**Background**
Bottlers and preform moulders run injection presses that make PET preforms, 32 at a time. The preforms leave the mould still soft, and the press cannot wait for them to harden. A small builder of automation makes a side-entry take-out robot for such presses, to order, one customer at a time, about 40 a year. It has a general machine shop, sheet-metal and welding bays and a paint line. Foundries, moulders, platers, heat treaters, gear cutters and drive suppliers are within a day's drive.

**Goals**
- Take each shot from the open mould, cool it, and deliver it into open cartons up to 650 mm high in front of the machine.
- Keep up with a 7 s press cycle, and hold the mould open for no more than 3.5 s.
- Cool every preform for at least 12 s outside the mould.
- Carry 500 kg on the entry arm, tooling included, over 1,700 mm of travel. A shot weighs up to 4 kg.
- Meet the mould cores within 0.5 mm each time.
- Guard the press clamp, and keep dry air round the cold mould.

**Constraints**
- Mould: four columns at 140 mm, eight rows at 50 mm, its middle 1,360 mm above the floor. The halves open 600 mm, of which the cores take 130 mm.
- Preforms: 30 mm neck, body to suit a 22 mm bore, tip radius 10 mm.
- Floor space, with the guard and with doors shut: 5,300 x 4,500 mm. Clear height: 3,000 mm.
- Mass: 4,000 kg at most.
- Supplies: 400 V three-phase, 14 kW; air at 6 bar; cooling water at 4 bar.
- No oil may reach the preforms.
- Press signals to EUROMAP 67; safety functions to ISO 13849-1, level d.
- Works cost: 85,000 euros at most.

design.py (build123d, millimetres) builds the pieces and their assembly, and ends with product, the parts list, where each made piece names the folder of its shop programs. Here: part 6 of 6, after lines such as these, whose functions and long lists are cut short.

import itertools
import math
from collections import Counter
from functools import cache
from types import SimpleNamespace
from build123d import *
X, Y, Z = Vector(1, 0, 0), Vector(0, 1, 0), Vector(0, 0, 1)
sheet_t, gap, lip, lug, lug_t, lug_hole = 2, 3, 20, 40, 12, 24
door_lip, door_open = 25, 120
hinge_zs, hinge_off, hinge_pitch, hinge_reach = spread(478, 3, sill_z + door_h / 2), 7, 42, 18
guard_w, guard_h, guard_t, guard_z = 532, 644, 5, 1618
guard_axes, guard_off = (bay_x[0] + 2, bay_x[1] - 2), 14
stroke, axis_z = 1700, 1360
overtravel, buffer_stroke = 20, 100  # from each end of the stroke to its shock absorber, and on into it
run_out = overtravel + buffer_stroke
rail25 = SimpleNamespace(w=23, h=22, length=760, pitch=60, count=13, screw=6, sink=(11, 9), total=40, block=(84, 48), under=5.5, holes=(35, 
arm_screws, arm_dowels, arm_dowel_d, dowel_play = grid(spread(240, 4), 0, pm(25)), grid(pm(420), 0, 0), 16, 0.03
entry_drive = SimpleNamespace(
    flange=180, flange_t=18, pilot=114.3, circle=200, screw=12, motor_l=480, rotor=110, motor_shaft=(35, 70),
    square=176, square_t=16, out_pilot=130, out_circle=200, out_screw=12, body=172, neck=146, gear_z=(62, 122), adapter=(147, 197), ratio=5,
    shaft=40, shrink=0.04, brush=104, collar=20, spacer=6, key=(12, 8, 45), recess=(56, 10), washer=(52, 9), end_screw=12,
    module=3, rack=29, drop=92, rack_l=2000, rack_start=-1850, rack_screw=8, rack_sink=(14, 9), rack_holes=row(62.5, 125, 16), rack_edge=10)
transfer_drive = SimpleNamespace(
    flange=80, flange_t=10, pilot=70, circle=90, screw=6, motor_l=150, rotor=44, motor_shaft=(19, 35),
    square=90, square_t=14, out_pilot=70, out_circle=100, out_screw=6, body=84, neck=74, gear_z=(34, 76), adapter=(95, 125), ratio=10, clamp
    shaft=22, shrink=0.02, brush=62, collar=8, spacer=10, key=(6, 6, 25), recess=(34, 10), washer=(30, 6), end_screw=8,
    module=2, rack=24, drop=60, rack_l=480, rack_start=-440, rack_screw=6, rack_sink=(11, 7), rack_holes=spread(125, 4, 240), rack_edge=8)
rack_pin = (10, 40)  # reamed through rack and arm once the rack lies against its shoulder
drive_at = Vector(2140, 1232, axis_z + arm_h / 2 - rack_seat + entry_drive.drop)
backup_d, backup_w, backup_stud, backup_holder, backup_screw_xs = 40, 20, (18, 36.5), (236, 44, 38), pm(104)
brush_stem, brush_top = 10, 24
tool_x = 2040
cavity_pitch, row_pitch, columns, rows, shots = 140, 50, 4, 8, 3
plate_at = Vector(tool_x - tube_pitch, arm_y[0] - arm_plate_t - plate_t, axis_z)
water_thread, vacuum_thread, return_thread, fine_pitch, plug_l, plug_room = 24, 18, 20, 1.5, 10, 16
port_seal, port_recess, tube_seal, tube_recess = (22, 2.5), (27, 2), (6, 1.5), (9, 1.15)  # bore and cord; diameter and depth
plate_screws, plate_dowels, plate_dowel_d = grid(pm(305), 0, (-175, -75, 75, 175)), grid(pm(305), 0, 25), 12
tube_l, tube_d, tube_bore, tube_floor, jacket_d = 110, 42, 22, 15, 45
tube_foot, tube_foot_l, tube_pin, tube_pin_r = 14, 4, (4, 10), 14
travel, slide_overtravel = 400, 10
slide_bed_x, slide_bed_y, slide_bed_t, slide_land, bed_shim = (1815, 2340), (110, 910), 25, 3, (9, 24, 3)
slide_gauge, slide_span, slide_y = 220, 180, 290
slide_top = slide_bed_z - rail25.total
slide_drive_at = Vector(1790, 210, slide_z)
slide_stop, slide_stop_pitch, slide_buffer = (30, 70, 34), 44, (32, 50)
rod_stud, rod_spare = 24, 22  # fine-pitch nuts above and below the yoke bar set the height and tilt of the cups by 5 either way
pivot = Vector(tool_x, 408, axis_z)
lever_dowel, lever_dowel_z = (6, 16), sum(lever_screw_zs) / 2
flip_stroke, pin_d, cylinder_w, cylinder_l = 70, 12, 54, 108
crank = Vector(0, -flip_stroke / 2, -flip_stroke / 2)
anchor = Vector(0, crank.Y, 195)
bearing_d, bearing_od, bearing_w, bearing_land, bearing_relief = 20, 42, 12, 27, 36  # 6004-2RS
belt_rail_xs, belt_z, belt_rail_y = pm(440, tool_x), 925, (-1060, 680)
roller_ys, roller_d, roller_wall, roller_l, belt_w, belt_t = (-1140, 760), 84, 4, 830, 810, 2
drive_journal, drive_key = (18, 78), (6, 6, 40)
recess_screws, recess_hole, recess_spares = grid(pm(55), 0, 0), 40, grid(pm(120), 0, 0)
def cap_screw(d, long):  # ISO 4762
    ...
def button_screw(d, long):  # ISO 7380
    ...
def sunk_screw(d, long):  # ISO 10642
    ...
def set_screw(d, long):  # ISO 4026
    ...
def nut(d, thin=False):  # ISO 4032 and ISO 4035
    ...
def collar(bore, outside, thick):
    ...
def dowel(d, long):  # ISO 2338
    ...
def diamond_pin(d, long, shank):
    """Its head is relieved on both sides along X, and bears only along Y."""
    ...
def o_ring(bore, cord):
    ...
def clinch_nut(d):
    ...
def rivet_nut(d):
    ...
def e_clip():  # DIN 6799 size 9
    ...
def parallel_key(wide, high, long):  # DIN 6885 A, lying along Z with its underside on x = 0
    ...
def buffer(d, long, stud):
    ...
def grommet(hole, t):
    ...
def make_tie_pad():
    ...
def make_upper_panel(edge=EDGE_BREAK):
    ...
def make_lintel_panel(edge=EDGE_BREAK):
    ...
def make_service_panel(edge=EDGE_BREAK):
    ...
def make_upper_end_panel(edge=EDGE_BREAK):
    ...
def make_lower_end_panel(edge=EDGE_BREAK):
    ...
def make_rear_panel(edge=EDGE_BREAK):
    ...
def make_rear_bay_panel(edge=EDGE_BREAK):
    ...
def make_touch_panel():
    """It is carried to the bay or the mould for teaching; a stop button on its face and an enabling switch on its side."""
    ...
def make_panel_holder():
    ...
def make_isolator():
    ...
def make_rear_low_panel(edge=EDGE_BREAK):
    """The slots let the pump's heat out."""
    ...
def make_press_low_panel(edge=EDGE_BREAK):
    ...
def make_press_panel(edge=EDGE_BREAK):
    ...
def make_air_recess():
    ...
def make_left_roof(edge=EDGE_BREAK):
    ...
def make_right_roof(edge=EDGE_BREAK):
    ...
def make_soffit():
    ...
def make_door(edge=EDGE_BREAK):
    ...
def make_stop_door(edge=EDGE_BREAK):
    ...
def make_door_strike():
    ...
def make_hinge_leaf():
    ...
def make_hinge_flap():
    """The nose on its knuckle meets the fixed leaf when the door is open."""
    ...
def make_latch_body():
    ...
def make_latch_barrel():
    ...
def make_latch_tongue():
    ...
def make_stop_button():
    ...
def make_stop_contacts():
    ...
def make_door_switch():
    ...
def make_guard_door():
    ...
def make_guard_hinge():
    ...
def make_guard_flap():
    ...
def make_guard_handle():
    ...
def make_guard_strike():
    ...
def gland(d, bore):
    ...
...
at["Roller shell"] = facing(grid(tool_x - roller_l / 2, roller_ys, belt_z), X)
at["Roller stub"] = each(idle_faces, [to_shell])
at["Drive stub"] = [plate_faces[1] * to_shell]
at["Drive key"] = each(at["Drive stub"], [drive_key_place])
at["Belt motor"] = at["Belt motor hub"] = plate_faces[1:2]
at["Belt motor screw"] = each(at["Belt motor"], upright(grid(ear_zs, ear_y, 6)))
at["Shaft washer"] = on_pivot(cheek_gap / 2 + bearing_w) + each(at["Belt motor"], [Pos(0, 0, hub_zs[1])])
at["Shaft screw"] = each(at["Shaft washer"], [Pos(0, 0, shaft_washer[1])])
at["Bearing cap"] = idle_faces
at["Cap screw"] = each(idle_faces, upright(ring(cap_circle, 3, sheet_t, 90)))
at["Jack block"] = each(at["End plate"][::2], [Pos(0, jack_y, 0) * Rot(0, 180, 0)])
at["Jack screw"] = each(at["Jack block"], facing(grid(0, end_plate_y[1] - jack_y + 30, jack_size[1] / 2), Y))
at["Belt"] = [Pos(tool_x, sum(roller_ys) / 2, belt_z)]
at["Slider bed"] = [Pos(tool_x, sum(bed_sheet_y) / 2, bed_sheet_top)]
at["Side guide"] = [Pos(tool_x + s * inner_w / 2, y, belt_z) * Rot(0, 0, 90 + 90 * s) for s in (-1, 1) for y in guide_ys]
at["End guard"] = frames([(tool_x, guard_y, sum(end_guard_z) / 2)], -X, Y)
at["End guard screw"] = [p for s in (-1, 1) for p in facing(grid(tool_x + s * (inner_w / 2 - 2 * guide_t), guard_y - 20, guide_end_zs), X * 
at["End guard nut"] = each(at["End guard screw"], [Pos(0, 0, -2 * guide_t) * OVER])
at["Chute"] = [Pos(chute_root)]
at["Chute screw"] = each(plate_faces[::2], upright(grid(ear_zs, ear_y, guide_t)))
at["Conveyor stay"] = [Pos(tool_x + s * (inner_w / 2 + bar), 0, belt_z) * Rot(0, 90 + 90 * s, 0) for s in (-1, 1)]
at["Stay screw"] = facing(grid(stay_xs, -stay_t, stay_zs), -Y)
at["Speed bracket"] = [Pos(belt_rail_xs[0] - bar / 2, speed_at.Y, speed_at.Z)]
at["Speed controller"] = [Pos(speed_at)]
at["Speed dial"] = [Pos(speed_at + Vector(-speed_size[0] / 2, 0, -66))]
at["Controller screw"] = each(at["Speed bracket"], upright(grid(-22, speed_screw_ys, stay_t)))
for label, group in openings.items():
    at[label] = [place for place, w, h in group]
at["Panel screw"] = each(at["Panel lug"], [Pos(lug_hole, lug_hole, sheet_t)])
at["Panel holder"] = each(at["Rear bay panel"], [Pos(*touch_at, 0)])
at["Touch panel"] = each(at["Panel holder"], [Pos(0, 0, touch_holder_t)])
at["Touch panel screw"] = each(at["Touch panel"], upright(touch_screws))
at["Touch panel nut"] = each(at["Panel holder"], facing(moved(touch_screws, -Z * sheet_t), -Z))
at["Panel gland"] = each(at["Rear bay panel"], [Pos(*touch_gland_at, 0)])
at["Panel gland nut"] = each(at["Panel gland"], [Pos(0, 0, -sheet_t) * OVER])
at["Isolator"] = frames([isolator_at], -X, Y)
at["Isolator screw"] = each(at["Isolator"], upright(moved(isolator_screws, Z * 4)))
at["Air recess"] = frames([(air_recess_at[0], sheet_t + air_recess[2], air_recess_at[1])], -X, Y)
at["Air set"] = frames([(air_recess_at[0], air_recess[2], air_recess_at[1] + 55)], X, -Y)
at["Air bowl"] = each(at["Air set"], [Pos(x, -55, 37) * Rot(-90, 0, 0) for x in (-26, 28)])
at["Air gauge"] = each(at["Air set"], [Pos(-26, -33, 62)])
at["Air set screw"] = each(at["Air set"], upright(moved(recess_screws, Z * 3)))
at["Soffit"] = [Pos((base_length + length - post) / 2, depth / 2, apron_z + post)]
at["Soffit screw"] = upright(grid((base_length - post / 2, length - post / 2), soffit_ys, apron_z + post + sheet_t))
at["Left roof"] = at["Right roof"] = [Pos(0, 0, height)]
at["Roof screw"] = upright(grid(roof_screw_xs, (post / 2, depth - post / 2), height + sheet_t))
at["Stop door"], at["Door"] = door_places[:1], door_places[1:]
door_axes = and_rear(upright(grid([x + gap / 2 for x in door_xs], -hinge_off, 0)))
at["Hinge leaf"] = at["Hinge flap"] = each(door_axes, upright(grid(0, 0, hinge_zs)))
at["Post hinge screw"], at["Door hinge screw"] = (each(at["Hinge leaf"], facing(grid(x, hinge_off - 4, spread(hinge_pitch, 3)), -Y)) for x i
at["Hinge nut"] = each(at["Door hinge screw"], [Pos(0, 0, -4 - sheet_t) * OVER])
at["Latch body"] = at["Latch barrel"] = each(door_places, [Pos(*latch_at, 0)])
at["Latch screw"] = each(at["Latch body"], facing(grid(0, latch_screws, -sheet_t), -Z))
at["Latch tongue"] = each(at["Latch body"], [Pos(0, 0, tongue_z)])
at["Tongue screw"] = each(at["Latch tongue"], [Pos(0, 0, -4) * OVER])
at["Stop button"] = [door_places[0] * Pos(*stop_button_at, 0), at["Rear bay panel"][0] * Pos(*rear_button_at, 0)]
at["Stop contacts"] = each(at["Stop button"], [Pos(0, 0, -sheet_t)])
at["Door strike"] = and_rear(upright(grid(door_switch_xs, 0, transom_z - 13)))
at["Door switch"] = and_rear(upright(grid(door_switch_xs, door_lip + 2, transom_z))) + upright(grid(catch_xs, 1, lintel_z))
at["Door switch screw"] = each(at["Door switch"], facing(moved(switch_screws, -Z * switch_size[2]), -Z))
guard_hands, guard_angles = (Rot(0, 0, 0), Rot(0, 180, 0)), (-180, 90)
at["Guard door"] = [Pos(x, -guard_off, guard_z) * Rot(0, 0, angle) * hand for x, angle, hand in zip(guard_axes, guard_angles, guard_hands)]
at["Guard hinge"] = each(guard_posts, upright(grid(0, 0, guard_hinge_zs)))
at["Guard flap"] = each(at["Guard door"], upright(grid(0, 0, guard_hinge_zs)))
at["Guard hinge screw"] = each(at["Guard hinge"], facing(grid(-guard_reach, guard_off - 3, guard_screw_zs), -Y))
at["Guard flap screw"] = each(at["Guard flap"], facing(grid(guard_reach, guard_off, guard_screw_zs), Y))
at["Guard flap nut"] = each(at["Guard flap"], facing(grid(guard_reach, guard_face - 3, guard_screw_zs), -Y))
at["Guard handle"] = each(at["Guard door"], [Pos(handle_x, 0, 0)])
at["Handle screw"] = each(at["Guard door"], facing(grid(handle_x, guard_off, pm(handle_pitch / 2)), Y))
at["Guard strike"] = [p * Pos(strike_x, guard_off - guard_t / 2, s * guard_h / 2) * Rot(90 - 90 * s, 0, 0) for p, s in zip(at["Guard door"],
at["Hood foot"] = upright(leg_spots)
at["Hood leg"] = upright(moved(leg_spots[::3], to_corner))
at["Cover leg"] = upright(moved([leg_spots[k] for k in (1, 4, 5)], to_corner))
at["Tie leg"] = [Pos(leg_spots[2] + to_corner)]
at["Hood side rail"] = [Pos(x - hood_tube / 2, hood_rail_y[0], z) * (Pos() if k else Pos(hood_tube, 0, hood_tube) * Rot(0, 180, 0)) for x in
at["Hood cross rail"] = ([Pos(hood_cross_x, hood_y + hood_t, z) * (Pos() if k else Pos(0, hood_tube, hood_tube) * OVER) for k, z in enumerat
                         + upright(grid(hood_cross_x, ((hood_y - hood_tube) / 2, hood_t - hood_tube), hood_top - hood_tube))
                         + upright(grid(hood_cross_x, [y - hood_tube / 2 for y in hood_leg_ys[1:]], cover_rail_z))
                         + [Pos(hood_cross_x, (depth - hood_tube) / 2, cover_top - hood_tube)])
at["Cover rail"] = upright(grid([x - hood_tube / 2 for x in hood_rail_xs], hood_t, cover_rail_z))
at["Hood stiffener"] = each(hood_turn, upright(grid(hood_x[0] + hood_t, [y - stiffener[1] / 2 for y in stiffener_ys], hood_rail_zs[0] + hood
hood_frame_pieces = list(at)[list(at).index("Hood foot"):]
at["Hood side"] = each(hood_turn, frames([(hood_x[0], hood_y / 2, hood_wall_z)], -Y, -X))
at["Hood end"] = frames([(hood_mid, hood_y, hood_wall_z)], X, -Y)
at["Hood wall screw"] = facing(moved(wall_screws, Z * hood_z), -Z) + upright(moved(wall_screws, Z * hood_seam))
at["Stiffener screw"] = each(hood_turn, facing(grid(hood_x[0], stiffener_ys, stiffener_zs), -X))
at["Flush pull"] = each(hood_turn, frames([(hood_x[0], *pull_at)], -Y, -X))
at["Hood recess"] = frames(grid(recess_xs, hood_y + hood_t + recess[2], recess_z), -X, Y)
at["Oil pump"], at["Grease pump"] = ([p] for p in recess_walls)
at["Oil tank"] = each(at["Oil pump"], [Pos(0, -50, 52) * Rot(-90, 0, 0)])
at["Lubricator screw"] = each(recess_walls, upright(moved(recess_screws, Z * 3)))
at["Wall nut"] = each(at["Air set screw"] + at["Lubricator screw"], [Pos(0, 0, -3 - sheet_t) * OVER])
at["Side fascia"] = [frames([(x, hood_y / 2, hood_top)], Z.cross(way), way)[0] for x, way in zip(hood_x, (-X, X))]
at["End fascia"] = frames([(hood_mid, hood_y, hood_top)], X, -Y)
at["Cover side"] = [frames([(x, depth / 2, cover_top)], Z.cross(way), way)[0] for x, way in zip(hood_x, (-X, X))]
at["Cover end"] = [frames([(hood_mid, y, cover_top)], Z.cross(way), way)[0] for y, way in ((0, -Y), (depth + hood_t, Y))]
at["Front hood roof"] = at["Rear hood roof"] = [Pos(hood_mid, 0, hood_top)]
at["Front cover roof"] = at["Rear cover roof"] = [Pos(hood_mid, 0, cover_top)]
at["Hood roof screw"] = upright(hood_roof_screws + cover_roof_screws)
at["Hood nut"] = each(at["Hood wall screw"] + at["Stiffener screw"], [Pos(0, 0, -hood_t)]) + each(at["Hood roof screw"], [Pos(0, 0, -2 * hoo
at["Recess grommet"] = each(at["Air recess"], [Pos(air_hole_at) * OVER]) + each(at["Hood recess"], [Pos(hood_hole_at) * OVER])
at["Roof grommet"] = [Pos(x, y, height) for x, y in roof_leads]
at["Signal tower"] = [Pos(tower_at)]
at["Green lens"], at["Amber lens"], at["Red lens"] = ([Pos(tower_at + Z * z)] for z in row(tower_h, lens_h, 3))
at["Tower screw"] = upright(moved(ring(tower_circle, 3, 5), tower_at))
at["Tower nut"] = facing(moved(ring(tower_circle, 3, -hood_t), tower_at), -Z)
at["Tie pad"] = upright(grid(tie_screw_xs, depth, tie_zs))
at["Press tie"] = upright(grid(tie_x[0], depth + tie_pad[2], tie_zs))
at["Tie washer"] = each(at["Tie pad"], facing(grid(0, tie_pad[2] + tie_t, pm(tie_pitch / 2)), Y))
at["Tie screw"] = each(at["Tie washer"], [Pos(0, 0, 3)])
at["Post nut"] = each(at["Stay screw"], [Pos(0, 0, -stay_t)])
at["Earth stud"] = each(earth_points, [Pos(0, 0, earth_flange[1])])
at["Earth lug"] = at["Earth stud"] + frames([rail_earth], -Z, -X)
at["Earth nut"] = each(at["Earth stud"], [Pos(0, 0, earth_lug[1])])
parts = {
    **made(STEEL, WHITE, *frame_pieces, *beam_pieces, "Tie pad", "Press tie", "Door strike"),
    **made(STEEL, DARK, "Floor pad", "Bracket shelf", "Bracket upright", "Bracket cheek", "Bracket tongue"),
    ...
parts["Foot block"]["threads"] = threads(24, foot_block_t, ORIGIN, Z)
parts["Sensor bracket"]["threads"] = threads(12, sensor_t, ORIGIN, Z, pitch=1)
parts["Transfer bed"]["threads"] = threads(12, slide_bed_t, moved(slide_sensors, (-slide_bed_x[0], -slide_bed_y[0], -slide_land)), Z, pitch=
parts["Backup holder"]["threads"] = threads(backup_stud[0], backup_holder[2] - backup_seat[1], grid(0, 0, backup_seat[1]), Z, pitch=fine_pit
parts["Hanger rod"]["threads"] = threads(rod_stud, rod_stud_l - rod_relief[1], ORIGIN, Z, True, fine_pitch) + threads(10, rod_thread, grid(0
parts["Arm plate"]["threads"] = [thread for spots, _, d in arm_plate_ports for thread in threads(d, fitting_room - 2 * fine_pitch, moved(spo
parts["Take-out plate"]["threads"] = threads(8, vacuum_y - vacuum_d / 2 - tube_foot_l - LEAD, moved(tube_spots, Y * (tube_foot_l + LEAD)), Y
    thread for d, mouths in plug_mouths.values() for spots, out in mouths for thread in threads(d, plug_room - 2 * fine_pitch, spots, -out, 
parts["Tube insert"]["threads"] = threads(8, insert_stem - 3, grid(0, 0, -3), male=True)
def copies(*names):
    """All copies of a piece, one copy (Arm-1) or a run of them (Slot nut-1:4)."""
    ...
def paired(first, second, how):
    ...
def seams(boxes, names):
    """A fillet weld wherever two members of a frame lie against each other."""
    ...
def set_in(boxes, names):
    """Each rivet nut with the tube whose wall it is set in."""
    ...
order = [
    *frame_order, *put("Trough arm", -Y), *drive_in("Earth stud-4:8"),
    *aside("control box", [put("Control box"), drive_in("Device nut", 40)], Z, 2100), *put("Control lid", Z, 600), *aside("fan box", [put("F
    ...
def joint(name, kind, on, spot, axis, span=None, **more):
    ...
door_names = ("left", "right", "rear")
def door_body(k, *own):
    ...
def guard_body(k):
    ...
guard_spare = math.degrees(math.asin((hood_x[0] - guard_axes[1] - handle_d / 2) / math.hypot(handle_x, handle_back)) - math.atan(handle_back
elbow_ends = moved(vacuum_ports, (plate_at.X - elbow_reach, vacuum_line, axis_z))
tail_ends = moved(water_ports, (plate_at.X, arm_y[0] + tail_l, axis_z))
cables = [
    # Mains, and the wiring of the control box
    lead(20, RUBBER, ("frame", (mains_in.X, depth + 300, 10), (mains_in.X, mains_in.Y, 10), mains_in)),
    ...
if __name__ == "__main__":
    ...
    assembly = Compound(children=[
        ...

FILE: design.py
        at["Transfer carrier"][0] * reducer_carrier(transfer_drive),  # Transfer carrier-1
        at["Transfer sun"][0] * reducer_sun(transfer_drive),  # Transfer sun-1
        at["Transfer pinion"][0] * pinion(transfer_drive),  # Transfer pinion-1
        at["Transfer motor"][0] * make_transfer_motor(),  # Transfer motor-1
        at["Transfer rotor"][0] * servo_rotor(transfer_drive),  # Transfer rotor-1
        *placed(at["Transfer motor screw"], cap_screw(6, 20)),  # Transfer motor screw
        at["Transfer clamp screw"][0] * cap_screw(5, 12),  # Transfer clamp screw-1
        at["Transfer spacer"][0] * make_transfer_spacer(),  # Transfer spacer-1
        at["Transfer key"][0] * parallel_key(*transfer_drive.key),  # Transfer key-1
        at["Transfer washer"][0] * make_transfer_washer(),  # Transfer washer-1
        at["Transfer pinion screw"][0] * sunk_screw(8, 20),  # Transfer pinion screw-1
        at["Transfer rack"][0] * rack(transfer_drive),  # Transfer rack-1
        *placed(at["Transfer rack screw"], cap_screw(6, 30)),  # Transfer rack screw
        at["Transfer brush"][0] * grease_brush(transfer_drive),  # Transfer brush-1
        *placed(at["Brush nut"], nut(brush_stem)),  # Brush nut
        at["Rack pin"][0] * dowel(*rack_pin),  # Rack pin-1
        at["Backup holder"][0] * make_backup_holder(),  # Backup holder-1
        at["Backup stud"][0] * make_backup_stud(),  # Backup stud-1
        at["Backup roller"][0] * make_backup_roller(),  # Backup roller-1
        *placed(at["Backup screw"], cap_screw(10, 30)),  # Backup screw
        *placed(at["Entry reducer screw"], cap_screw(12, 35)),  # Entry reducer screw
        at["Motor fan"][0] * make_motor_fan(),  # Motor fan-1
        *placed(at["Motor fan screw"], cap_screw(4, 10)),  # Motor fan screw
        at["Motor bar"][0] * make_motor_bar(),  # Motor bar-1

        *placed(at["Motor bar screw"], cap_screw(6, 16)),  # Motor bar screw
        at["Arm"][0] * make_arm(),  # Arm-1
        *placed(at["Arm dowel"], dowel(arm_dowel_d, 40)),  # Arm dowel
        *placed(at["Arm screw"], cap_screw(12, 40)),  # Arm screw
        at["Arm plate"][0] * make_arm_plate(),  # Arm plate-1
        *placed(at["Arm plate screw"], cap_screw(10, 35)),  # Arm plate screw
        *placed(at["Hose elbow"], make_hose_elbow()),  # Hose elbow
        *placed(at["Hose tail"], make_hose_tail()),  # Hose tail
        at["Shot valves"][0] * make_shot_valves(),  # Shot valves-1
        *placed(at["Valve screw"], cap_screw(6, 20)),  # Valve screw
        *placed(at["Plate dowel"], dowel(plate_dowel_d, 40)),  # Plate dowel
        *placed(at["Channel seal"], make_channel_seal()),  # Channel seal
        *placed(at["Port seal"], o_ring(*port_seal)),  # Port seal
        at["Take-out plate"][0] * make_take_out_plate(),  # Take-out plate-1
        *placed(at["Plate screw"], cap_screw(12, 70)),  # Plate screw
        *placed(at["Water plug"], gallery_plug(water_thread)),  # Water plug
        *placed(at["Vacuum plug"], gallery_plug(vacuum_thread)),  # Vacuum plug
        *placed(at["Return plug"], gallery_plug(return_thread)),  # Return plug
        *placed(at["Tube dowel"], dowel(*tube_pin)),  # Tube dowel
        *placed(at["Tube seal"], o_ring(*tube_seal)),  # Tube seal
        *placed(at["Cooling tube"], make_cooling_tube()),  # Cooling tube
        *placed(at["Water jacket"], make_water_jacket()),  # Water jacket
        *placed(at["Tube insert"], make_tube_insert()),  # Tube insert
        at["Chain trough"][0] * make_chain_trough(),  # Chain trough-1
        *placed(at["Trough screw"], button_screw(5, 10)),  # Trough screw
        *placed(at["Chain end"], make_chain_end()),  # Chain end
        *placed(at["Fixed chain screw"], cap_screw(6, 90)),  # Fixed chain screw
        *placed(at["Chain nut"], nut(6)),  # Chain nut
        *placed(at["Moving chain screw"], cap_screw(6, 90)),  # Moving chain screw
        *placed(at["Rubber mount"], make_rubber_mount()),  # Rubber mount
        at["Vacuum pump"][0] * make_vacuum_pump(),  # Vacuum pump-1
        *placed(at["Pump nut"], nut(8)),  # Pump nut
        at["Air dryer"][0] * make_air_dryer(),  # Air dryer-1
        *placed(at["Dryer screw"], cap_screw(8, 16)),  # Dryer screw
        at["Dry air duct"][0] * make_dry_air_duct(),  # Dry air duct-1
        at["Duct clip"][0] * make_duct_clip(),  # Duct clip-1
        at["Water manifold"][0] * make_water_manifold(),  # Water manifold-1
        *placed(at["Manifold screw"], cap_screw(8, 16)),  # Manifold screw
        at["Central lubricator"][0] * make_central_lubricator(),  # Central lubricator-1
        *placed(at["Central lubricator screw"], cap_screw(8, 16)),  # Central lubricator screw
        at["Transfer bed"][0] * make_transfer_bed(),  # Transfer bed-1
        *placed(at["Transfer bed screw"], cap_screw(8, 25)),  # Transfer bed screw
        *placed(at["Bed shim"], collar(*bed_shim)),  # Bed shim
        *placed(at["Transfer rail"], guide_rail(rail25)),  # Transfer rail
        *placed(at["Transfer block"], guide_block(rail25)),  # Transfer block
        *placed(at["Transfer rail screw"], cap_screw(6, 25)),  # Transfer rail screw
        *placed(at["Transfer stop"], make_transfer_stop()),  # Transfer stop
        *placed(at["Transfer stop screw"], cap_screw(8, 40)),  # Transfer stop screw
        *placed(at["Transfer buffer"], buffer(*slide_buffer, 8)),  # Transfer buffer
        *placed(at["Transfer switch"], make_proximity_switch()),  # Transfer switch
        *placed(at["Transfer switch nut"], nut(12, True)),  # Transfer switch nut
        at["Slide plate"][0] * make_slide_plate(),  # Slide plate-1
        *placed(at["Slide screw"], cap_screw(6, 20)),  # Slide screw
        *placed(at["Transfer reducer screw"], cap_screw(6, 25)),  # Transfer reducer screw
        at["Head plate"][0] * make_head_plate(),  # Head plate-1
        *placed(at["Head screw"], cap_screw(8, 30)),  # Head screw
        *placed(at["Rod holder"], make_rod_holder()),  # Rod holder
        *placed(at["Holder screw"], cap_screw(6, 20)),  # Holder screw
        *placed(at["Holder set screw"], set_screw(8, 12)),  # Holder set screw
        *placed(at["Hanger rod"], make_hanger_rod()),  # Hanger rod
        *placed(at["Upper rod screw"], cap_screw(10, 30)),  # Upper rod screw
        *placed(at["Rod nut"], nut(rod_stud, True)),  # Rod nut
        at["Encoder plug"][0] * make_encoder_plug(),  # Encoder plug-1
        at["Head valves"][0] * make_head_valves(),  # Head valves-1
        *placed(at["Silencer"], make_silencer()),  # Silencer
        *placed(at["Head valve screw"], cap_screw(5, 25)),  # Head valve screw
        at["Yoke bar"][0] * make_yoke_bar(),  # Yoke bar-1
        at["Left cheek"][0] * make_left_cheek(),  # Left cheek-1
        at["Right cheek"][0] * make_right_cheek(),  # Right cheek-1
        *placed(at["Cheek screw"], cap_screw(8, 35)),  # Cheek screw
        *placed(at["Flip inner ring"], collar(bearing_d, bearing_land, bearing_w)),  # Flip inner ring
        *placed(at["Flip outer ring"], collar(bearing_land + 0.1, bearing_od, bearing_w)),  # Flip outer ring
        *placed(at["Flip shim"], collar(bearing_d, 26, 1)),  # Flip shim
        *placed(at["Flip lever"], make_flip_lever()),  # Flip lever
        at["Lever spacer"][0] * make_lever_spacer(),  # Lever spacer-1
        at["Flip shaft"][0] * make_flip_shaft(),  # Flip shaft-1
        at["Crank pin"][0] * dowel(12, 55),  # Crank pin-1
        at["Anchor pin"][0] * make_anchor_pin(),  # Anchor pin-1
        at["Anchor clip"][0] * e_clip(),  # Anchor clip-1
        at["Flip cylinder"][0] * make_flip_cylinder(),  # Flip cylinder-1
        at["Flip piston"][0] * make_flip_piston(),  # Flip piston-1
        *placed(at["Reed switch"], make_reed_switch()),  # Reed switch
        *placed(at["Reed screw"], button_screw(4, 10)),  # Reed screw
        at["Gripper plate"][0] * make_gripper_plate(),  # Gripper plate-1
        *placed(at["Lever screw"], cap_screw(6, 25)),  # Lever screw
        at["Lever dowel"][0] * dowel(*lever_dowel),  # Lever dowel-1
        at["Lever diamond pin"][0] * diamond_pin(*lever_dowel, lever_dowel[1] / 2),  # Lever diamond pin-1
        *placed(at["Cup stem"], make_cup_stem()),  # Cup stem
        *placed(at["Tee plug"], make_tee_plug()),  # Tee plug
        *placed(at["Suction cup"], make_suction_cup()),  # Suction cup
        *placed(at["Conveyor rail"], make_conveyor_rail()),  # Conveyor rail
        *placed(at["Conveyor leg"], make_conveyor_leg()),  # Conveyor leg
        *placed(at["Side tie"], make_side_tie()),  # Side tie
        *placed(at["Cross tie"], make_cross_tie()),  # Cross tie
        *placed(at["Leg plate"], make_leg_plate()),  # Leg plate
        *placed(at["Leg nut"], nut(12)),  # Leg nut
        *placed(at["Conveyor foot"], make_conveyor_foot()),  # Conveyor foot
        *placed(at["Corner bracket"], make_corner_bracket()),  # Corner bracket
        *placed(at["End plate"], make_end_plate()),  # End plate
        *placed(at["Slot nut"], make_slot_nut()),  # Slot nut
        *placed(at["Corner screw"], button_screw(8, 16)),  # Corner screw
        *placed(at["End plate screw"], button_screw(8, 25)),  # End plate screw
        *placed(at["Jack block screw"], cap_screw(8, 20)),  # Jack block screw
        *placed(at["Rail bracket screw"], button_screw(8, 12)),  # Rail bracket screw
        *placed(at["Guide screw"], button_screw(8, 12)),  # Guide screw
        at["Earth screw"][0] * button_screw(8, 12),  # Earth screw-1
        *placed(at["Roller inner ring"], collar(bearing_d, bearing_land, bearing_w)),  # Roller inner ring
        *placed(at["Roller outer ring"], collar(bearing_land + 0.1, bearing_od, bearing_w)),  # Roller outer ring
        *placed(at["Roller shell"], make_roller_shell()),  # Roller shell
        *placed(at["Roller stub"], make_roller_stub()),  # Roller stub
        at["Drive stub"][0] * make_drive_stub(),  # Drive stub-1
        at["Drive key"][0] * parallel_key(*drive_key),  # Drive key-1
        at["Belt motor"][0] * make_belt_motor(),  # Belt motor-1
        at["Belt motor hub"][0] * make_belt_motor_hub(),  # Belt motor hub-1
        *placed(at["Belt motor screw"], cap_screw(6, 16)),  # Belt motor screw
        *placed(at["Shaft washer"], make_shaft_washer()),  # Shaft washer
        *placed(at["Shaft screw"], sunk_screw(8, 20)),  # Shaft screw
        *placed(at["Bearing cap"], make_bearing_cap()),  # Bearing cap
        *placed(at["Cap screw"], cap_screw(5, 10)),  # Cap screw
        *placed(at["Jack block"], make_jack_block()),  # Jack block
        *placed(at["Jack screw"], cap_screw(6, 30)),  # Jack screw
        at["Belt"][0] * make_belt(),  # Belt-1
        at["Slider bed"][0] * make_slider_bed(),  # Slider bed-1
        *placed(at["Side guide"], make_side_guide()),  # Side guide
        at["End guard"][0] * make_end_guard(),  # End guard-1
        *placed(at["End guard screw"], button_screw(5, 10)),  # End guard screw
        *placed(at["End guard nut"], nut(5)),  # End guard nut
        at["Chute"][0] * make_chute(),  # Chute-1
        *placed(at["Chute screw"], button_screw(6, 12)),  # Chute screw
        *placed(at["Conveyor stay"], make_conveyor_stay()),  # Conveyor stay
        *placed(at["Stay screw"], button_screw(8, 20)),  # Stay screw
        at["Speed bracket"][0] * make_speed_bracket(),  # Speed bracket-1
        at["Speed controller"][0] * make_speed_controller(),  # Speed controller-1
        at["Speed dial"][0] * make_speed_dial(),  # Speed dial-1
        *placed(at["Controller screw"], cap_screw(5, 12)),  # Controller screw
        *placed(at["Upper panel"], make_upper_panel()),  # Upper panel
        at["Lintel panel"][0] * make_lintel_panel(),  # Lintel panel-1
        at["Service panel"][0] * make_service_panel(),  # Service panel-1
        at["Upper end panel"][0] * make_upper_end_panel(),  # Upper end panel-1
        at["Lower end panel"][0] * make_lower_end_panel(),  # Lower end panel-1
        at["Rear panel"][0] * make_rear_panel(),  # Rear panel-1
        at["Rear bay panel"][0] * make_rear_bay_panel(),  # Rear bay panel-1
        at["Rear low panel"][0] * make_rear_low_panel(),  # Rear low panel-1
        at["Press low panel"][0] * make_press_low_panel(),  # Press low panel-1
        at["Press panel"][0] * make_press_panel(),  # Press panel-1
        *placed(at["Panel screw"], button_screw(6, 12)),  # Panel screw
        at["Panel holder"][0] * make_panel_holder(),  # Panel holder-1
        at["Touch panel"][0] * make_touch_panel(),  # Touch panel-1
        *placed(at["Touch panel screw"], button_screw(5, 12)),  # Touch panel screw
        *placed(at["Touch panel nut"], nut(5)),  # Touch panel nut
        at["Panel gland"][0] * gland(20, 10),  # Panel gland-1
        at["Panel gland nut"][0] * gland_nut(20),  # Panel gland nut-1
        at["Isolator"][0] * make_isolator(),  # Isolator-1
        *placed(at["Isolator screw"], cap_screw(5, 12)),  # Isolator screw
        at["Air recess"][0] * make_air_recess(),  # Air recess-1
        at["Air set"][0] * make_air_set(),  # Air set-1
        *placed(at["Air bowl"], make_air_bowl()),  # Air bowl
        at["Air gauge"][0] * make_air_gauge(),  # Air gauge-1
        *placed(at["Air set screw"], cap_screw(5, 8)),  # Air set screw

        at["Soffit"][0] * make_soffit(),  # Soffit-1
        *placed(at["Soffit screw"], button_screw(5, 10)),  # Soffit screw
        at["Left roof"][0] * make_left_roof(),  # Left roof-1
        at["Right roof"][0] * make_right_roof(),  # Right roof-1
        *placed(at["Roof screw"], button_screw(5, 10)),  # Roof screw
        at["Stop door"][0] * make_stop_door(),  # Stop door-1
        *placed(at["Door"], make_door()),  # Door
        *placed(at["Hinge leaf"], make_hinge_leaf()),  # Hinge leaf
        *placed(at["Hinge flap"], make_hinge_flap()),  # Hinge flap
        *placed(at["Post hinge screw"], button_screw(5, 10)),  # Post hinge screw
        *placed(at["Door hinge screw"], button_screw(5, 10)),  # Door hinge screw
        *placed(at["Hinge nut"], clinch_nut(5)),  # Hinge nut
        *placed(at["Latch body"], make_latch_body()),  # Latch body
        *placed(at["Latch barrel"], make_latch_barrel()),  # Latch barrel
        *placed(at["Latch screw"], button_screw(4, 6)),  # Latch screw
        *placed(at["Latch tongue"], make_latch_tongue()),  # Latch tongue
        *placed(at["Tongue screw"], button_screw(5, 12)),  # Tongue screw
        *placed(at["Stop button"], make_stop_button()),  # Stop button
        *placed(at["Stop contacts"], make_stop_contacts()),  # Stop contacts
        *placed(at["Door strike"], make_door_strike()),  # Door strike
        *placed(at["Door switch"], make_door_switch()),  # Door switch
        *placed(at["Door switch screw"], cap_screw(5, 25)),  # Door switch screw
        *placed(at["Guard door"], make_guard_door()),  # Guard door
        *placed(at["Guard hinge"], make_guard_hinge()),  # Guard hinge
        *placed(at["Guard flap"], make_guard_flap()),  # Guard flap
        *placed(at["Guard hinge screw"], button_screw(5, 8)),  # Guard hinge screw
        *placed(at["Guard flap screw"], button_screw(5, 16)),  # Guard flap screw
        *placed(at["Guard flap nut"], nut(5)),  # Guard flap nut
        *placed(at["Guard handle"], make_guard_handle()),  # Guard handle
        *placed(at["Handle screw"], button_screw(4, 12)),  # Handle screw
        *placed(at["Guard strike"], make_guard_strike()),  # Guard strike
        *placed(at["Hood foot"], make_hood_foot()),  # Hood foot
        *placed(at["Hood leg"], make_hood_leg()),  # Hood leg
        *placed(at["Cover leg"], make_cover_leg()),  # Cover leg
        at["Tie leg"][0] * make_tie_leg(),  # Tie leg-1
        *placed(at["Hood side rail"], make_hood_side_rail()),  # Hood side rail
        *placed(at["Hood cross rail"], make_hood_cross_rail()),  # Hood cross rail
        *placed(at["Cover rail"], make_cover_rail()),  # Cover rail
        *placed(at["Hood stiffener"], make_hood_stiffener()),  # Hood stiffener
        *placed(at["Hood side"], make_hood_side()),  # Hood side
        at["Hood end"][0] * make_hood_end(),  # Hood end-1
        *placed(at["Hood wall screw"], button_screw(6, 16)),  # Hood wall screw
        *placed(at["Stiffener screw"], button_screw(6, 16)),  # Stiffener screw
        *placed(at["Flush pull"], make_flush_pull()),  # Flush pull
        *placed(at["Hood recess"], make_hood_recess()),  # Hood recess
        at["Oil pump"][0] * make_oil_pump(),  # Oil pump-1
        at["Grease pump"][0] * make_grease_pump(),  # Grease pump-1
        at["Oil tank"][0] * make_oil_tank(),  # Oil tank-1
        *placed(at["Lubricator screw"], cap_screw(5, 8)),  # Lubricator screw
        *placed(at["Wall nut"], clinch_nut(5)),  # Wall nut
        *placed(at["Side fascia"], make_side_fascia()),  # Side fascia
        at["End fascia"][0] * make_end_fascia(),  # End fascia-1
        *placed(at["Cover side"], make_cover_side()),  # Cover side
        *placed(at["Cover end"], make_cover_end()),  # Cover end
        at["Front hood roof"][0] * make_front_hood_roof(),  # Front hood roof-1
        at["Rear hood roof"][0] * make_rear_hood_roof(),  # Rear hood roof-1
        at["Front cover roof"][0] * make_front_cover_roof(),  # Front cover roof-1
        at["Rear cover roof"][0] * make_rear_cover_roof(),  # Rear cover roof-1
        *placed(at["Hood roof screw"], button_screw(6, 16)),  # Hood roof screw
        *placed(at["Hood nut"], rivet_nut(6)),  # Hood nut
        *placed(at["Recess grommet"], grommet(recess_hole, sheet_t)),  # Recess grommet
        *placed(at["Roof grommet"], grommet(20, sheet_t)),  # Roof grommet
        at["Signal tower"][0] * make_signal_tower(),  # Signal tower-1
        at["Green lens"][0] * make_signal_lens(),  # Green lens-1
        at["Amber lens"][0] * make_signal_lens(),  # Amber lens-1
        at["Red lens"][0] * make_signal_lens(),  # Red lens-1
        *placed(at["Tower screw"], cap_screw(5, 12)),  # Tower screw
        *placed(at["Tower nut"], nut(5)),  # Tower nut
        *placed(at["Tie pad"], make_tie_pad()),  # Tie pad
        *placed(at["Press tie"], make_press_tie()),  # Press tie
        *placed(at["Tie washer"], collar(17, 30, 3)),  # Tie washer
        *placed(at["Tie screw"], cap_screw(16, 30)),  # Tie screw
        *placed(at["Post nut"], rivet_nut(8)),  # Post nut
        *placed(at["Earth stud"], make_earth_stud()),  # Earth stud
        *placed(at["Earth lug"], make_earth_lug()),  # Earth lug
        *placed(at["Earth nut"], nut(8)),  # Earth nut
    ])
    boxes = {name: child.bounding_box() for name, child in zip(copies(*at), assembly.children) if name.rpartition("-")[0] in frame_pieces + beam_pieces + hood_frame_pieces}

    product = {
        "name": "Side-entry PET preform take-out robot",
        "yearly": 40,
        "pieces": parts,
        "bodies": {
            "frame": ["Door post-1"],
            "arm": copies("Entry block", "Entry stop-3", "Stop dowel-3", "Entry stop screw-9:12", "Carriage", "Carriage screw", "Grease distributor", "Grease screw", "Entry rack", "Entry rack screw", "Rack pin",
                          "Arm", "Arm dowel", "Arm screw", "Arm plate", "Arm plate screw", "Hose elbow", "Hose tail", "Shot valves", "Valve screw", "Plate dowel",
                          "Channel seal", "Port seal", "Take-out plate", "Plate screw", *plug_mouths, "Tube dowel", "Tube seal", "Cooling tube", "Water jacket", "Tube insert", "Chain end-2", "Moving chain screw"),
            "home buffer": copies("Buffer rod-1"),
            "mould buffer": copies("Buffer rod-2"),
            "backup roller": copies("Backup roller"),
            "slide": copies("Transfer block", "Transfer stop-3", "Transfer stop screw-5:6", "Slide plate", "Slide screw", "Transfer reducer", "Transfer reducer screw", "Transfer motor", "Transfer motor screw",
                            "Transfer brush", "Brush nut-2", "Encoder plug",
                            "Head plate", "Head screw", "Rod holder", "Holder screw", "Holder set screw", "Hanger rod", "Upper rod screw", "Rod nut", "Head valves", "Silencer", "Head valve screw",
                            "Yoke bar", "Left cheek", "Right cheek", "Cheek screw", "Flip outer ring", "Anchor pin", "Anchor clip"),
            **{f"{a.lower()} pinion": copies(*(f"{a} {n}" for n in ("carrier", "pinion", "spacer", "key", "washer", "pinion screw"))) for a in ("Entry", "Transfer")},
            **{f"{a.lower()} rotor": copies(f"{a} rotor", f"{a} sun", f"{a} clamp screw") for a in ("Entry", "Transfer")},
            "gripper": copies("Gripper plate", "Cup stem", "Tee plug", "Suction cup", "Flip lever", "Lever screw", "Lever dowel", "Lever diamond pin", "Lever spacer", "Flip shim", "Flip inner ring", "Flip shaft", "Shaft washer-1", "Shaft screw-1", "Crank pin"),
            "flip cylinder": copies("Flip cylinder", "Reed switch", "Reed screw"),
            "flip piston": copies("Flip piston"),
            "drive roller": copies("Roller shell-2", "Drive stub", "Roller stub-3", "Roller inner ring-2", "Roller inner ring-4", "Drive key", "Belt motor hub", "Shaft washer-2", "Shaft screw-2"),
            "tail roller": copies("Roller shell-1", "Roller stub-1:2", "Roller inner ring-1", "Roller inner ring-3"),
            "left door": door_body(0, "Stop door", "Stop button-1", "Stop contacts-1"),
            "right door": door_body(1, "Door-1"),
            "rear door": door_body(2, "Door-2"),
            **{f"{side} latch": copies(f"Latch barrel-{k}", f"Latch tongue-{k}", f"Tongue screw-{k}") for k, side in enumerate(door_names, 1)},
            "left guard": guard_body(0),
            "right guard": guard_body(1),
        },
        "joins": [
            *seams(boxes, frame_pieces), *seams(boxes, beam_pieces), *seams(boxes, hood_frame_pieces), *paired("Tie pad", "Tie post, Tie leg", "weld"),
            *paired("Left deck, Right deck, Door post, Bay post", "Control box", "weld"), *paired("Control box, Fan box, Transom-1:2, Door mullion", "Control lid", "weld"), *paired("Fan box front", "Fan box", "weld"),
            *paired("Bracket upright, Bracket cheek", "Bracket shelf", "weld"), *paired("Bracket cheek, Bracket tongue", "Bracket upright", "weld"),
            *paired("Door strike", "Stop door, Door", "weld"), *paired("Earth stud", "Stop door, Door, Left deck, Left deck, Right deck, Left deck, Right deck, Tie post, Tie leg", "weld"),
            *paired("Air recess", "Service panel", "weld"), *paired("Hood recess", "Hood end", "weld"), *paired("Roller stub, Drive stub", "Roller shell", "weld"),
            *paired("Levelling foot", "Floor pad", "rests"), *paired("Touch panel", "Panel holder", "rests"),
            *paired("Water jacket", "Cooling tube", "glue"),  # anaerobic sealant on the end lands
            *set_in(boxes, ("Hood nut", "Post nut")), *paired("Device nut", "Control box", "press"), *paired("Fan nut", "Fan box", "press"),
            *paired("Tee plug", f"Cup stem-{rows}, Cup stem-{rows * columns}", "press"), *paired("Entry pinion, Transfer pinion", "Entry carrier, Transfer carrier", "press"),
            *paired("Stop dowel", "Entry stop", "press"), *paired("Rack pin", "Arm", "press"), *paired("Tube dowel", "Take-out plate", "press"), *paired("Lever dowel, Lever diamond pin", "Flip lever", "press"),
            *paired("Wall nut", "Air recess, Hood recess", "press"), *paired("Arm dowel", "Carriage", "press"), *paired("Plate dowel", "Arm plate", "press"),
            *paired("Suction cup", "Cup stem", "press"), *paired("Flip lever", "Crank pin", "press"), *paired("Flip outer ring", "Left cheek, Right cheek", "press"),
            *paired("Roller inner ring", "Roller stub-1, Drive stub, Roller stub-2:3", "press"), *paired("Hinge nut", "Stop door, Door", "press"),
            *paired("Entry sun, Transfer sun", "Entry rotor, Transfer rotor", "clamp"), *paired("Guard strike", "Guard door", "clamp"),
            *paired("Flush pull", "Hood side", "clamp"), *paired("Vent filter", "Control box", "clamp"),  # they snap in with spring tabs of their own
            *paired("Duct clip", "Dry air duct", "clamp"),
            *paired("Dry air duct", "Air dryer", "press"),  # pushed over the spigot, and squeezed onto it by the clip
        ],

        "joints": [
            joint("entry", "slide", "frame", carriage_at, X, (-run_out, stroke + run_out), moves="arm"),
            *[joint(name, "slide", "frame", p.position, -p.z_axis.direction, (0, buffer_stroke)) for name, p in zip(("home buffer", "mould buffer"), at["Entry buffer"])],
            joint("backup roller", "hinge", "frame", at["Backup roller"][0].position, Z),
            joint("entry pinion", "hinge", "frame", drive_at, Z),
            joint("entry rotor", "hinge", "frame", drive_at, Z),
            joint("transfer", "slide", "frame", (tool_x, slide_y, slide_top), Y, (-slide_overtravel, travel + slide_overtravel), moves="slide"),
            joint("transfer pinion", "hinge", "slide", slide_drive_at, -Z),
            joint("transfer rotor", "hinge", "slide", slide_drive_at, -Z),
            joint("flip", "hinge", "slide", pivot, -X, (0, 90), moves="gripper"),
            joint("flip cylinder", "hinge", "slide", pivot + anchor, X, (-5, 0)),
            joint("flip piston", "slide", "flip cylinder", pivot + crank, Z, (0, flip_stroke)),
            joint("belt", "hinge", "frame", (tool_x, roller_ys[1], belt_z), X, moves="drive roller"),
            joint("tail roller", "hinge", "frame", (tool_x, roller_ys[0], belt_z), X),
            joint("left guard", "hinge", "frame", (guard_axes[0], -guard_off, guard_z), Z, (0, -guard_angles[0])),
            joint("right guard", "hinge", "frame", (guard_axes[1], -guard_off, guard_z), Z, (-guard_angles[1], guard_spare)),
            *[joint(f"{side} door", "hinge", "frame", p.position + Z * hinge_zs[1], -Z, (0, door_open), after={f"{side} latch": 90, **({"left guard": 180} if side == "right" else {})}) for side, p in zip(door_names, door_axes)],
            *[joint(f"{side} latch", "hinge", f"{side} door", p.position, p.z_axis.direction, (0, 90), holds_by=[f"Latch barrel-{k}", f"Latch body-{k}"]) for k, (side, p) in enumerate(zip(door_names, at["Latch body"]), 1)],
        ],
        "stops": [{"joint": name, "at": value, "between": [a, b]} for name, value, a, b in [
            ("entry", -run_out, "Entry stop-3", "Buffer rod-1"), ("entry", stroke + run_out, "Entry stop-3", "Buffer rod-2"),
            *[(name, end, f"Buffer rod-{k}", f"Entry buffer-{k}") for k, name in ((1, "home buffer"), (2, "mould buffer")) for end in (0, buffer_stroke)],
            ("transfer", -slide_overtravel, "Transfer stop-3", "Transfer buffer-1"), ("transfer", travel + slide_overtravel, "Transfer stop-3", "Transfer buffer-2"),
            ("flip piston", 0, "Flip piston-1", "Flip cylinder-1"), ("flip piston", flip_stroke, "Flip piston-1", "Flip cylinder-1"),
            *[(f"{side} door", 0, door, f"Door keeper-{k}") for k, (side, door) in enumerate(zip(door_names, copies("Stop door", "Door")), 1)],
            *[(f"{side} door", door_open, f"Hinge flap-{3 * k + 1}", f"Hinge leaf-{3 * k + 1}") for k, side in enumerate(door_names)],
            *[(f"{side} latch", angle, f"Latch barrel-{k}", f"Latch body-{k}") for k, side in enumerate(door_names, 1) for angle in (0, 90)],
            ("left guard", 0, "Guard handle-1", "Door-1"), ("left guard", 180, "Guard strike-1", "Door switch-4"),
            ("right guard", -90, "Guard strike-2", "Door switch-5"), ("right guard", guard_spare, "Guard handle-2", "Hood side-1")]],
        "followers": [{"joint": name, "between": [f"Buffer rod-{k}", "Entry stop-3"], "toward": -1} for k, name in ((1, "home buffer"), (2, "mould buffer"))],
        "loops": [{"between": ["flip piston", "gripper"], "at": list(pivot + crank), "axis": list(X)}],
        "couples": [
            *[couple for a, s in (("Entry", entry_drive), ("Transfer", transfer_drive)) for couple in (
                {"follows": f"{a.lower()} pinion", "drive": a.lower(), "ratio": math.degrees(1 / pitch_radius(s)), "between": [f"{a} pinion-1", f"{a} rack-1"], "unit": True},
                {"follows": f"{a.lower()} rotor", "drive": f"{a.lower()} pinion", "ratio": s.ratio, "between": [f"{a} sun-1", f"{a} carrier-1"], "unit": True})],
            {"follows": "backup roller", "drive": "entry", "ratio": -math.degrees(2 / backup_d), "between": ["Backup roller-1", "Entry rack-1"], "friction": True},
            {"follows": "tail roller", "drive": "belt", "between": ["Roller shell-1", "Roller shell-2"], "belt": "Belt-1"},
        ],
        "drives": [
            # 36 N m x 5 x 0.95 on a pitch radius of 47.7; 2000 rpm gives 2 m/s
            {"joint": "entry", "by": ["Entry motor-1", "Entry rotor-1"], "rated": 3580, "peak": 8900, "speed": 2000, "brake": True},
            # 3.2 N m x 10 x 0.95 on a pitch radius of 31.8; 3000 rpm gives 1 m/s
            {"joint": "transfer", "by": ["Transfer motor-1", "Transfer rotor-1"], "rated": 950, "peak": 2800, "speed": 1000, "brake": True},
            # 0.59 MPa on the ring side of the piston, on a lever of 35 to 49.5
            {"joint": "flip", "by": ["Flip cylinder-1", "Flip piston-1"], "rated": 21, "peak": 30, "speed": 120},
            # 47 rpm on a roller of 84 gives 12 m/min
            {"joint": "belt", "by": ["Belt motor-1", "Belt motor hub-1"], "rated": 15, "peak": 24, "speed": 280},
        ],
        "tools": [{"on": "Take-out plate-1", "at": list(plate_at), "payload_kg": 500}, {"on": "Gripper plate-1", "at": list(pivot + Y * 120), "payload_kg": 4}],
        "carries": [{"on": ["Arm plate-1"], "newtons": 4900}],
        "cables": cables,
        "order": order,
        # One cycle; the shot that is handed over stands before the cups at an entry of 0, one or two tube pitches.
        "show": [
            {"move": {"entry": stroke, "belt": 280}, "seconds": 1.3},
            {"move": {"entry": stroke, "belt": 390}, "seconds": 0.4},
            {"move": {"entry": 0, "belt": 750}, "seconds": 1.3},
            {"move": {"transfer": travel, "belt": 920}, "seconds": 0.6},
            {"move": {"transfer": 0, "belt": 1090}, "seconds": 0.6},
            {"move": {"flip": 90, "belt": 1340}, "seconds": 0.9},
            {"move": {"flip": 0, "belt": 1590}, "seconds": 0.9},
        ],
        "spec": {"grams": 3570000, "volts": 400, "watts": 14000, "flows": [
            {"of": "water", "bar": 4, "in": list(tail_ends[0] - Y * 4), "out": list(tail_ends[1] - Y * 4), "bore": 1.5},
            {"of": "air", "bar": 0.5, "in": list(elbow_ends[0] + X * 4), "out": list(at["Cooling tube"][0].position - Y * (tube_l - 20)), "bore": 2.5}]},
    }
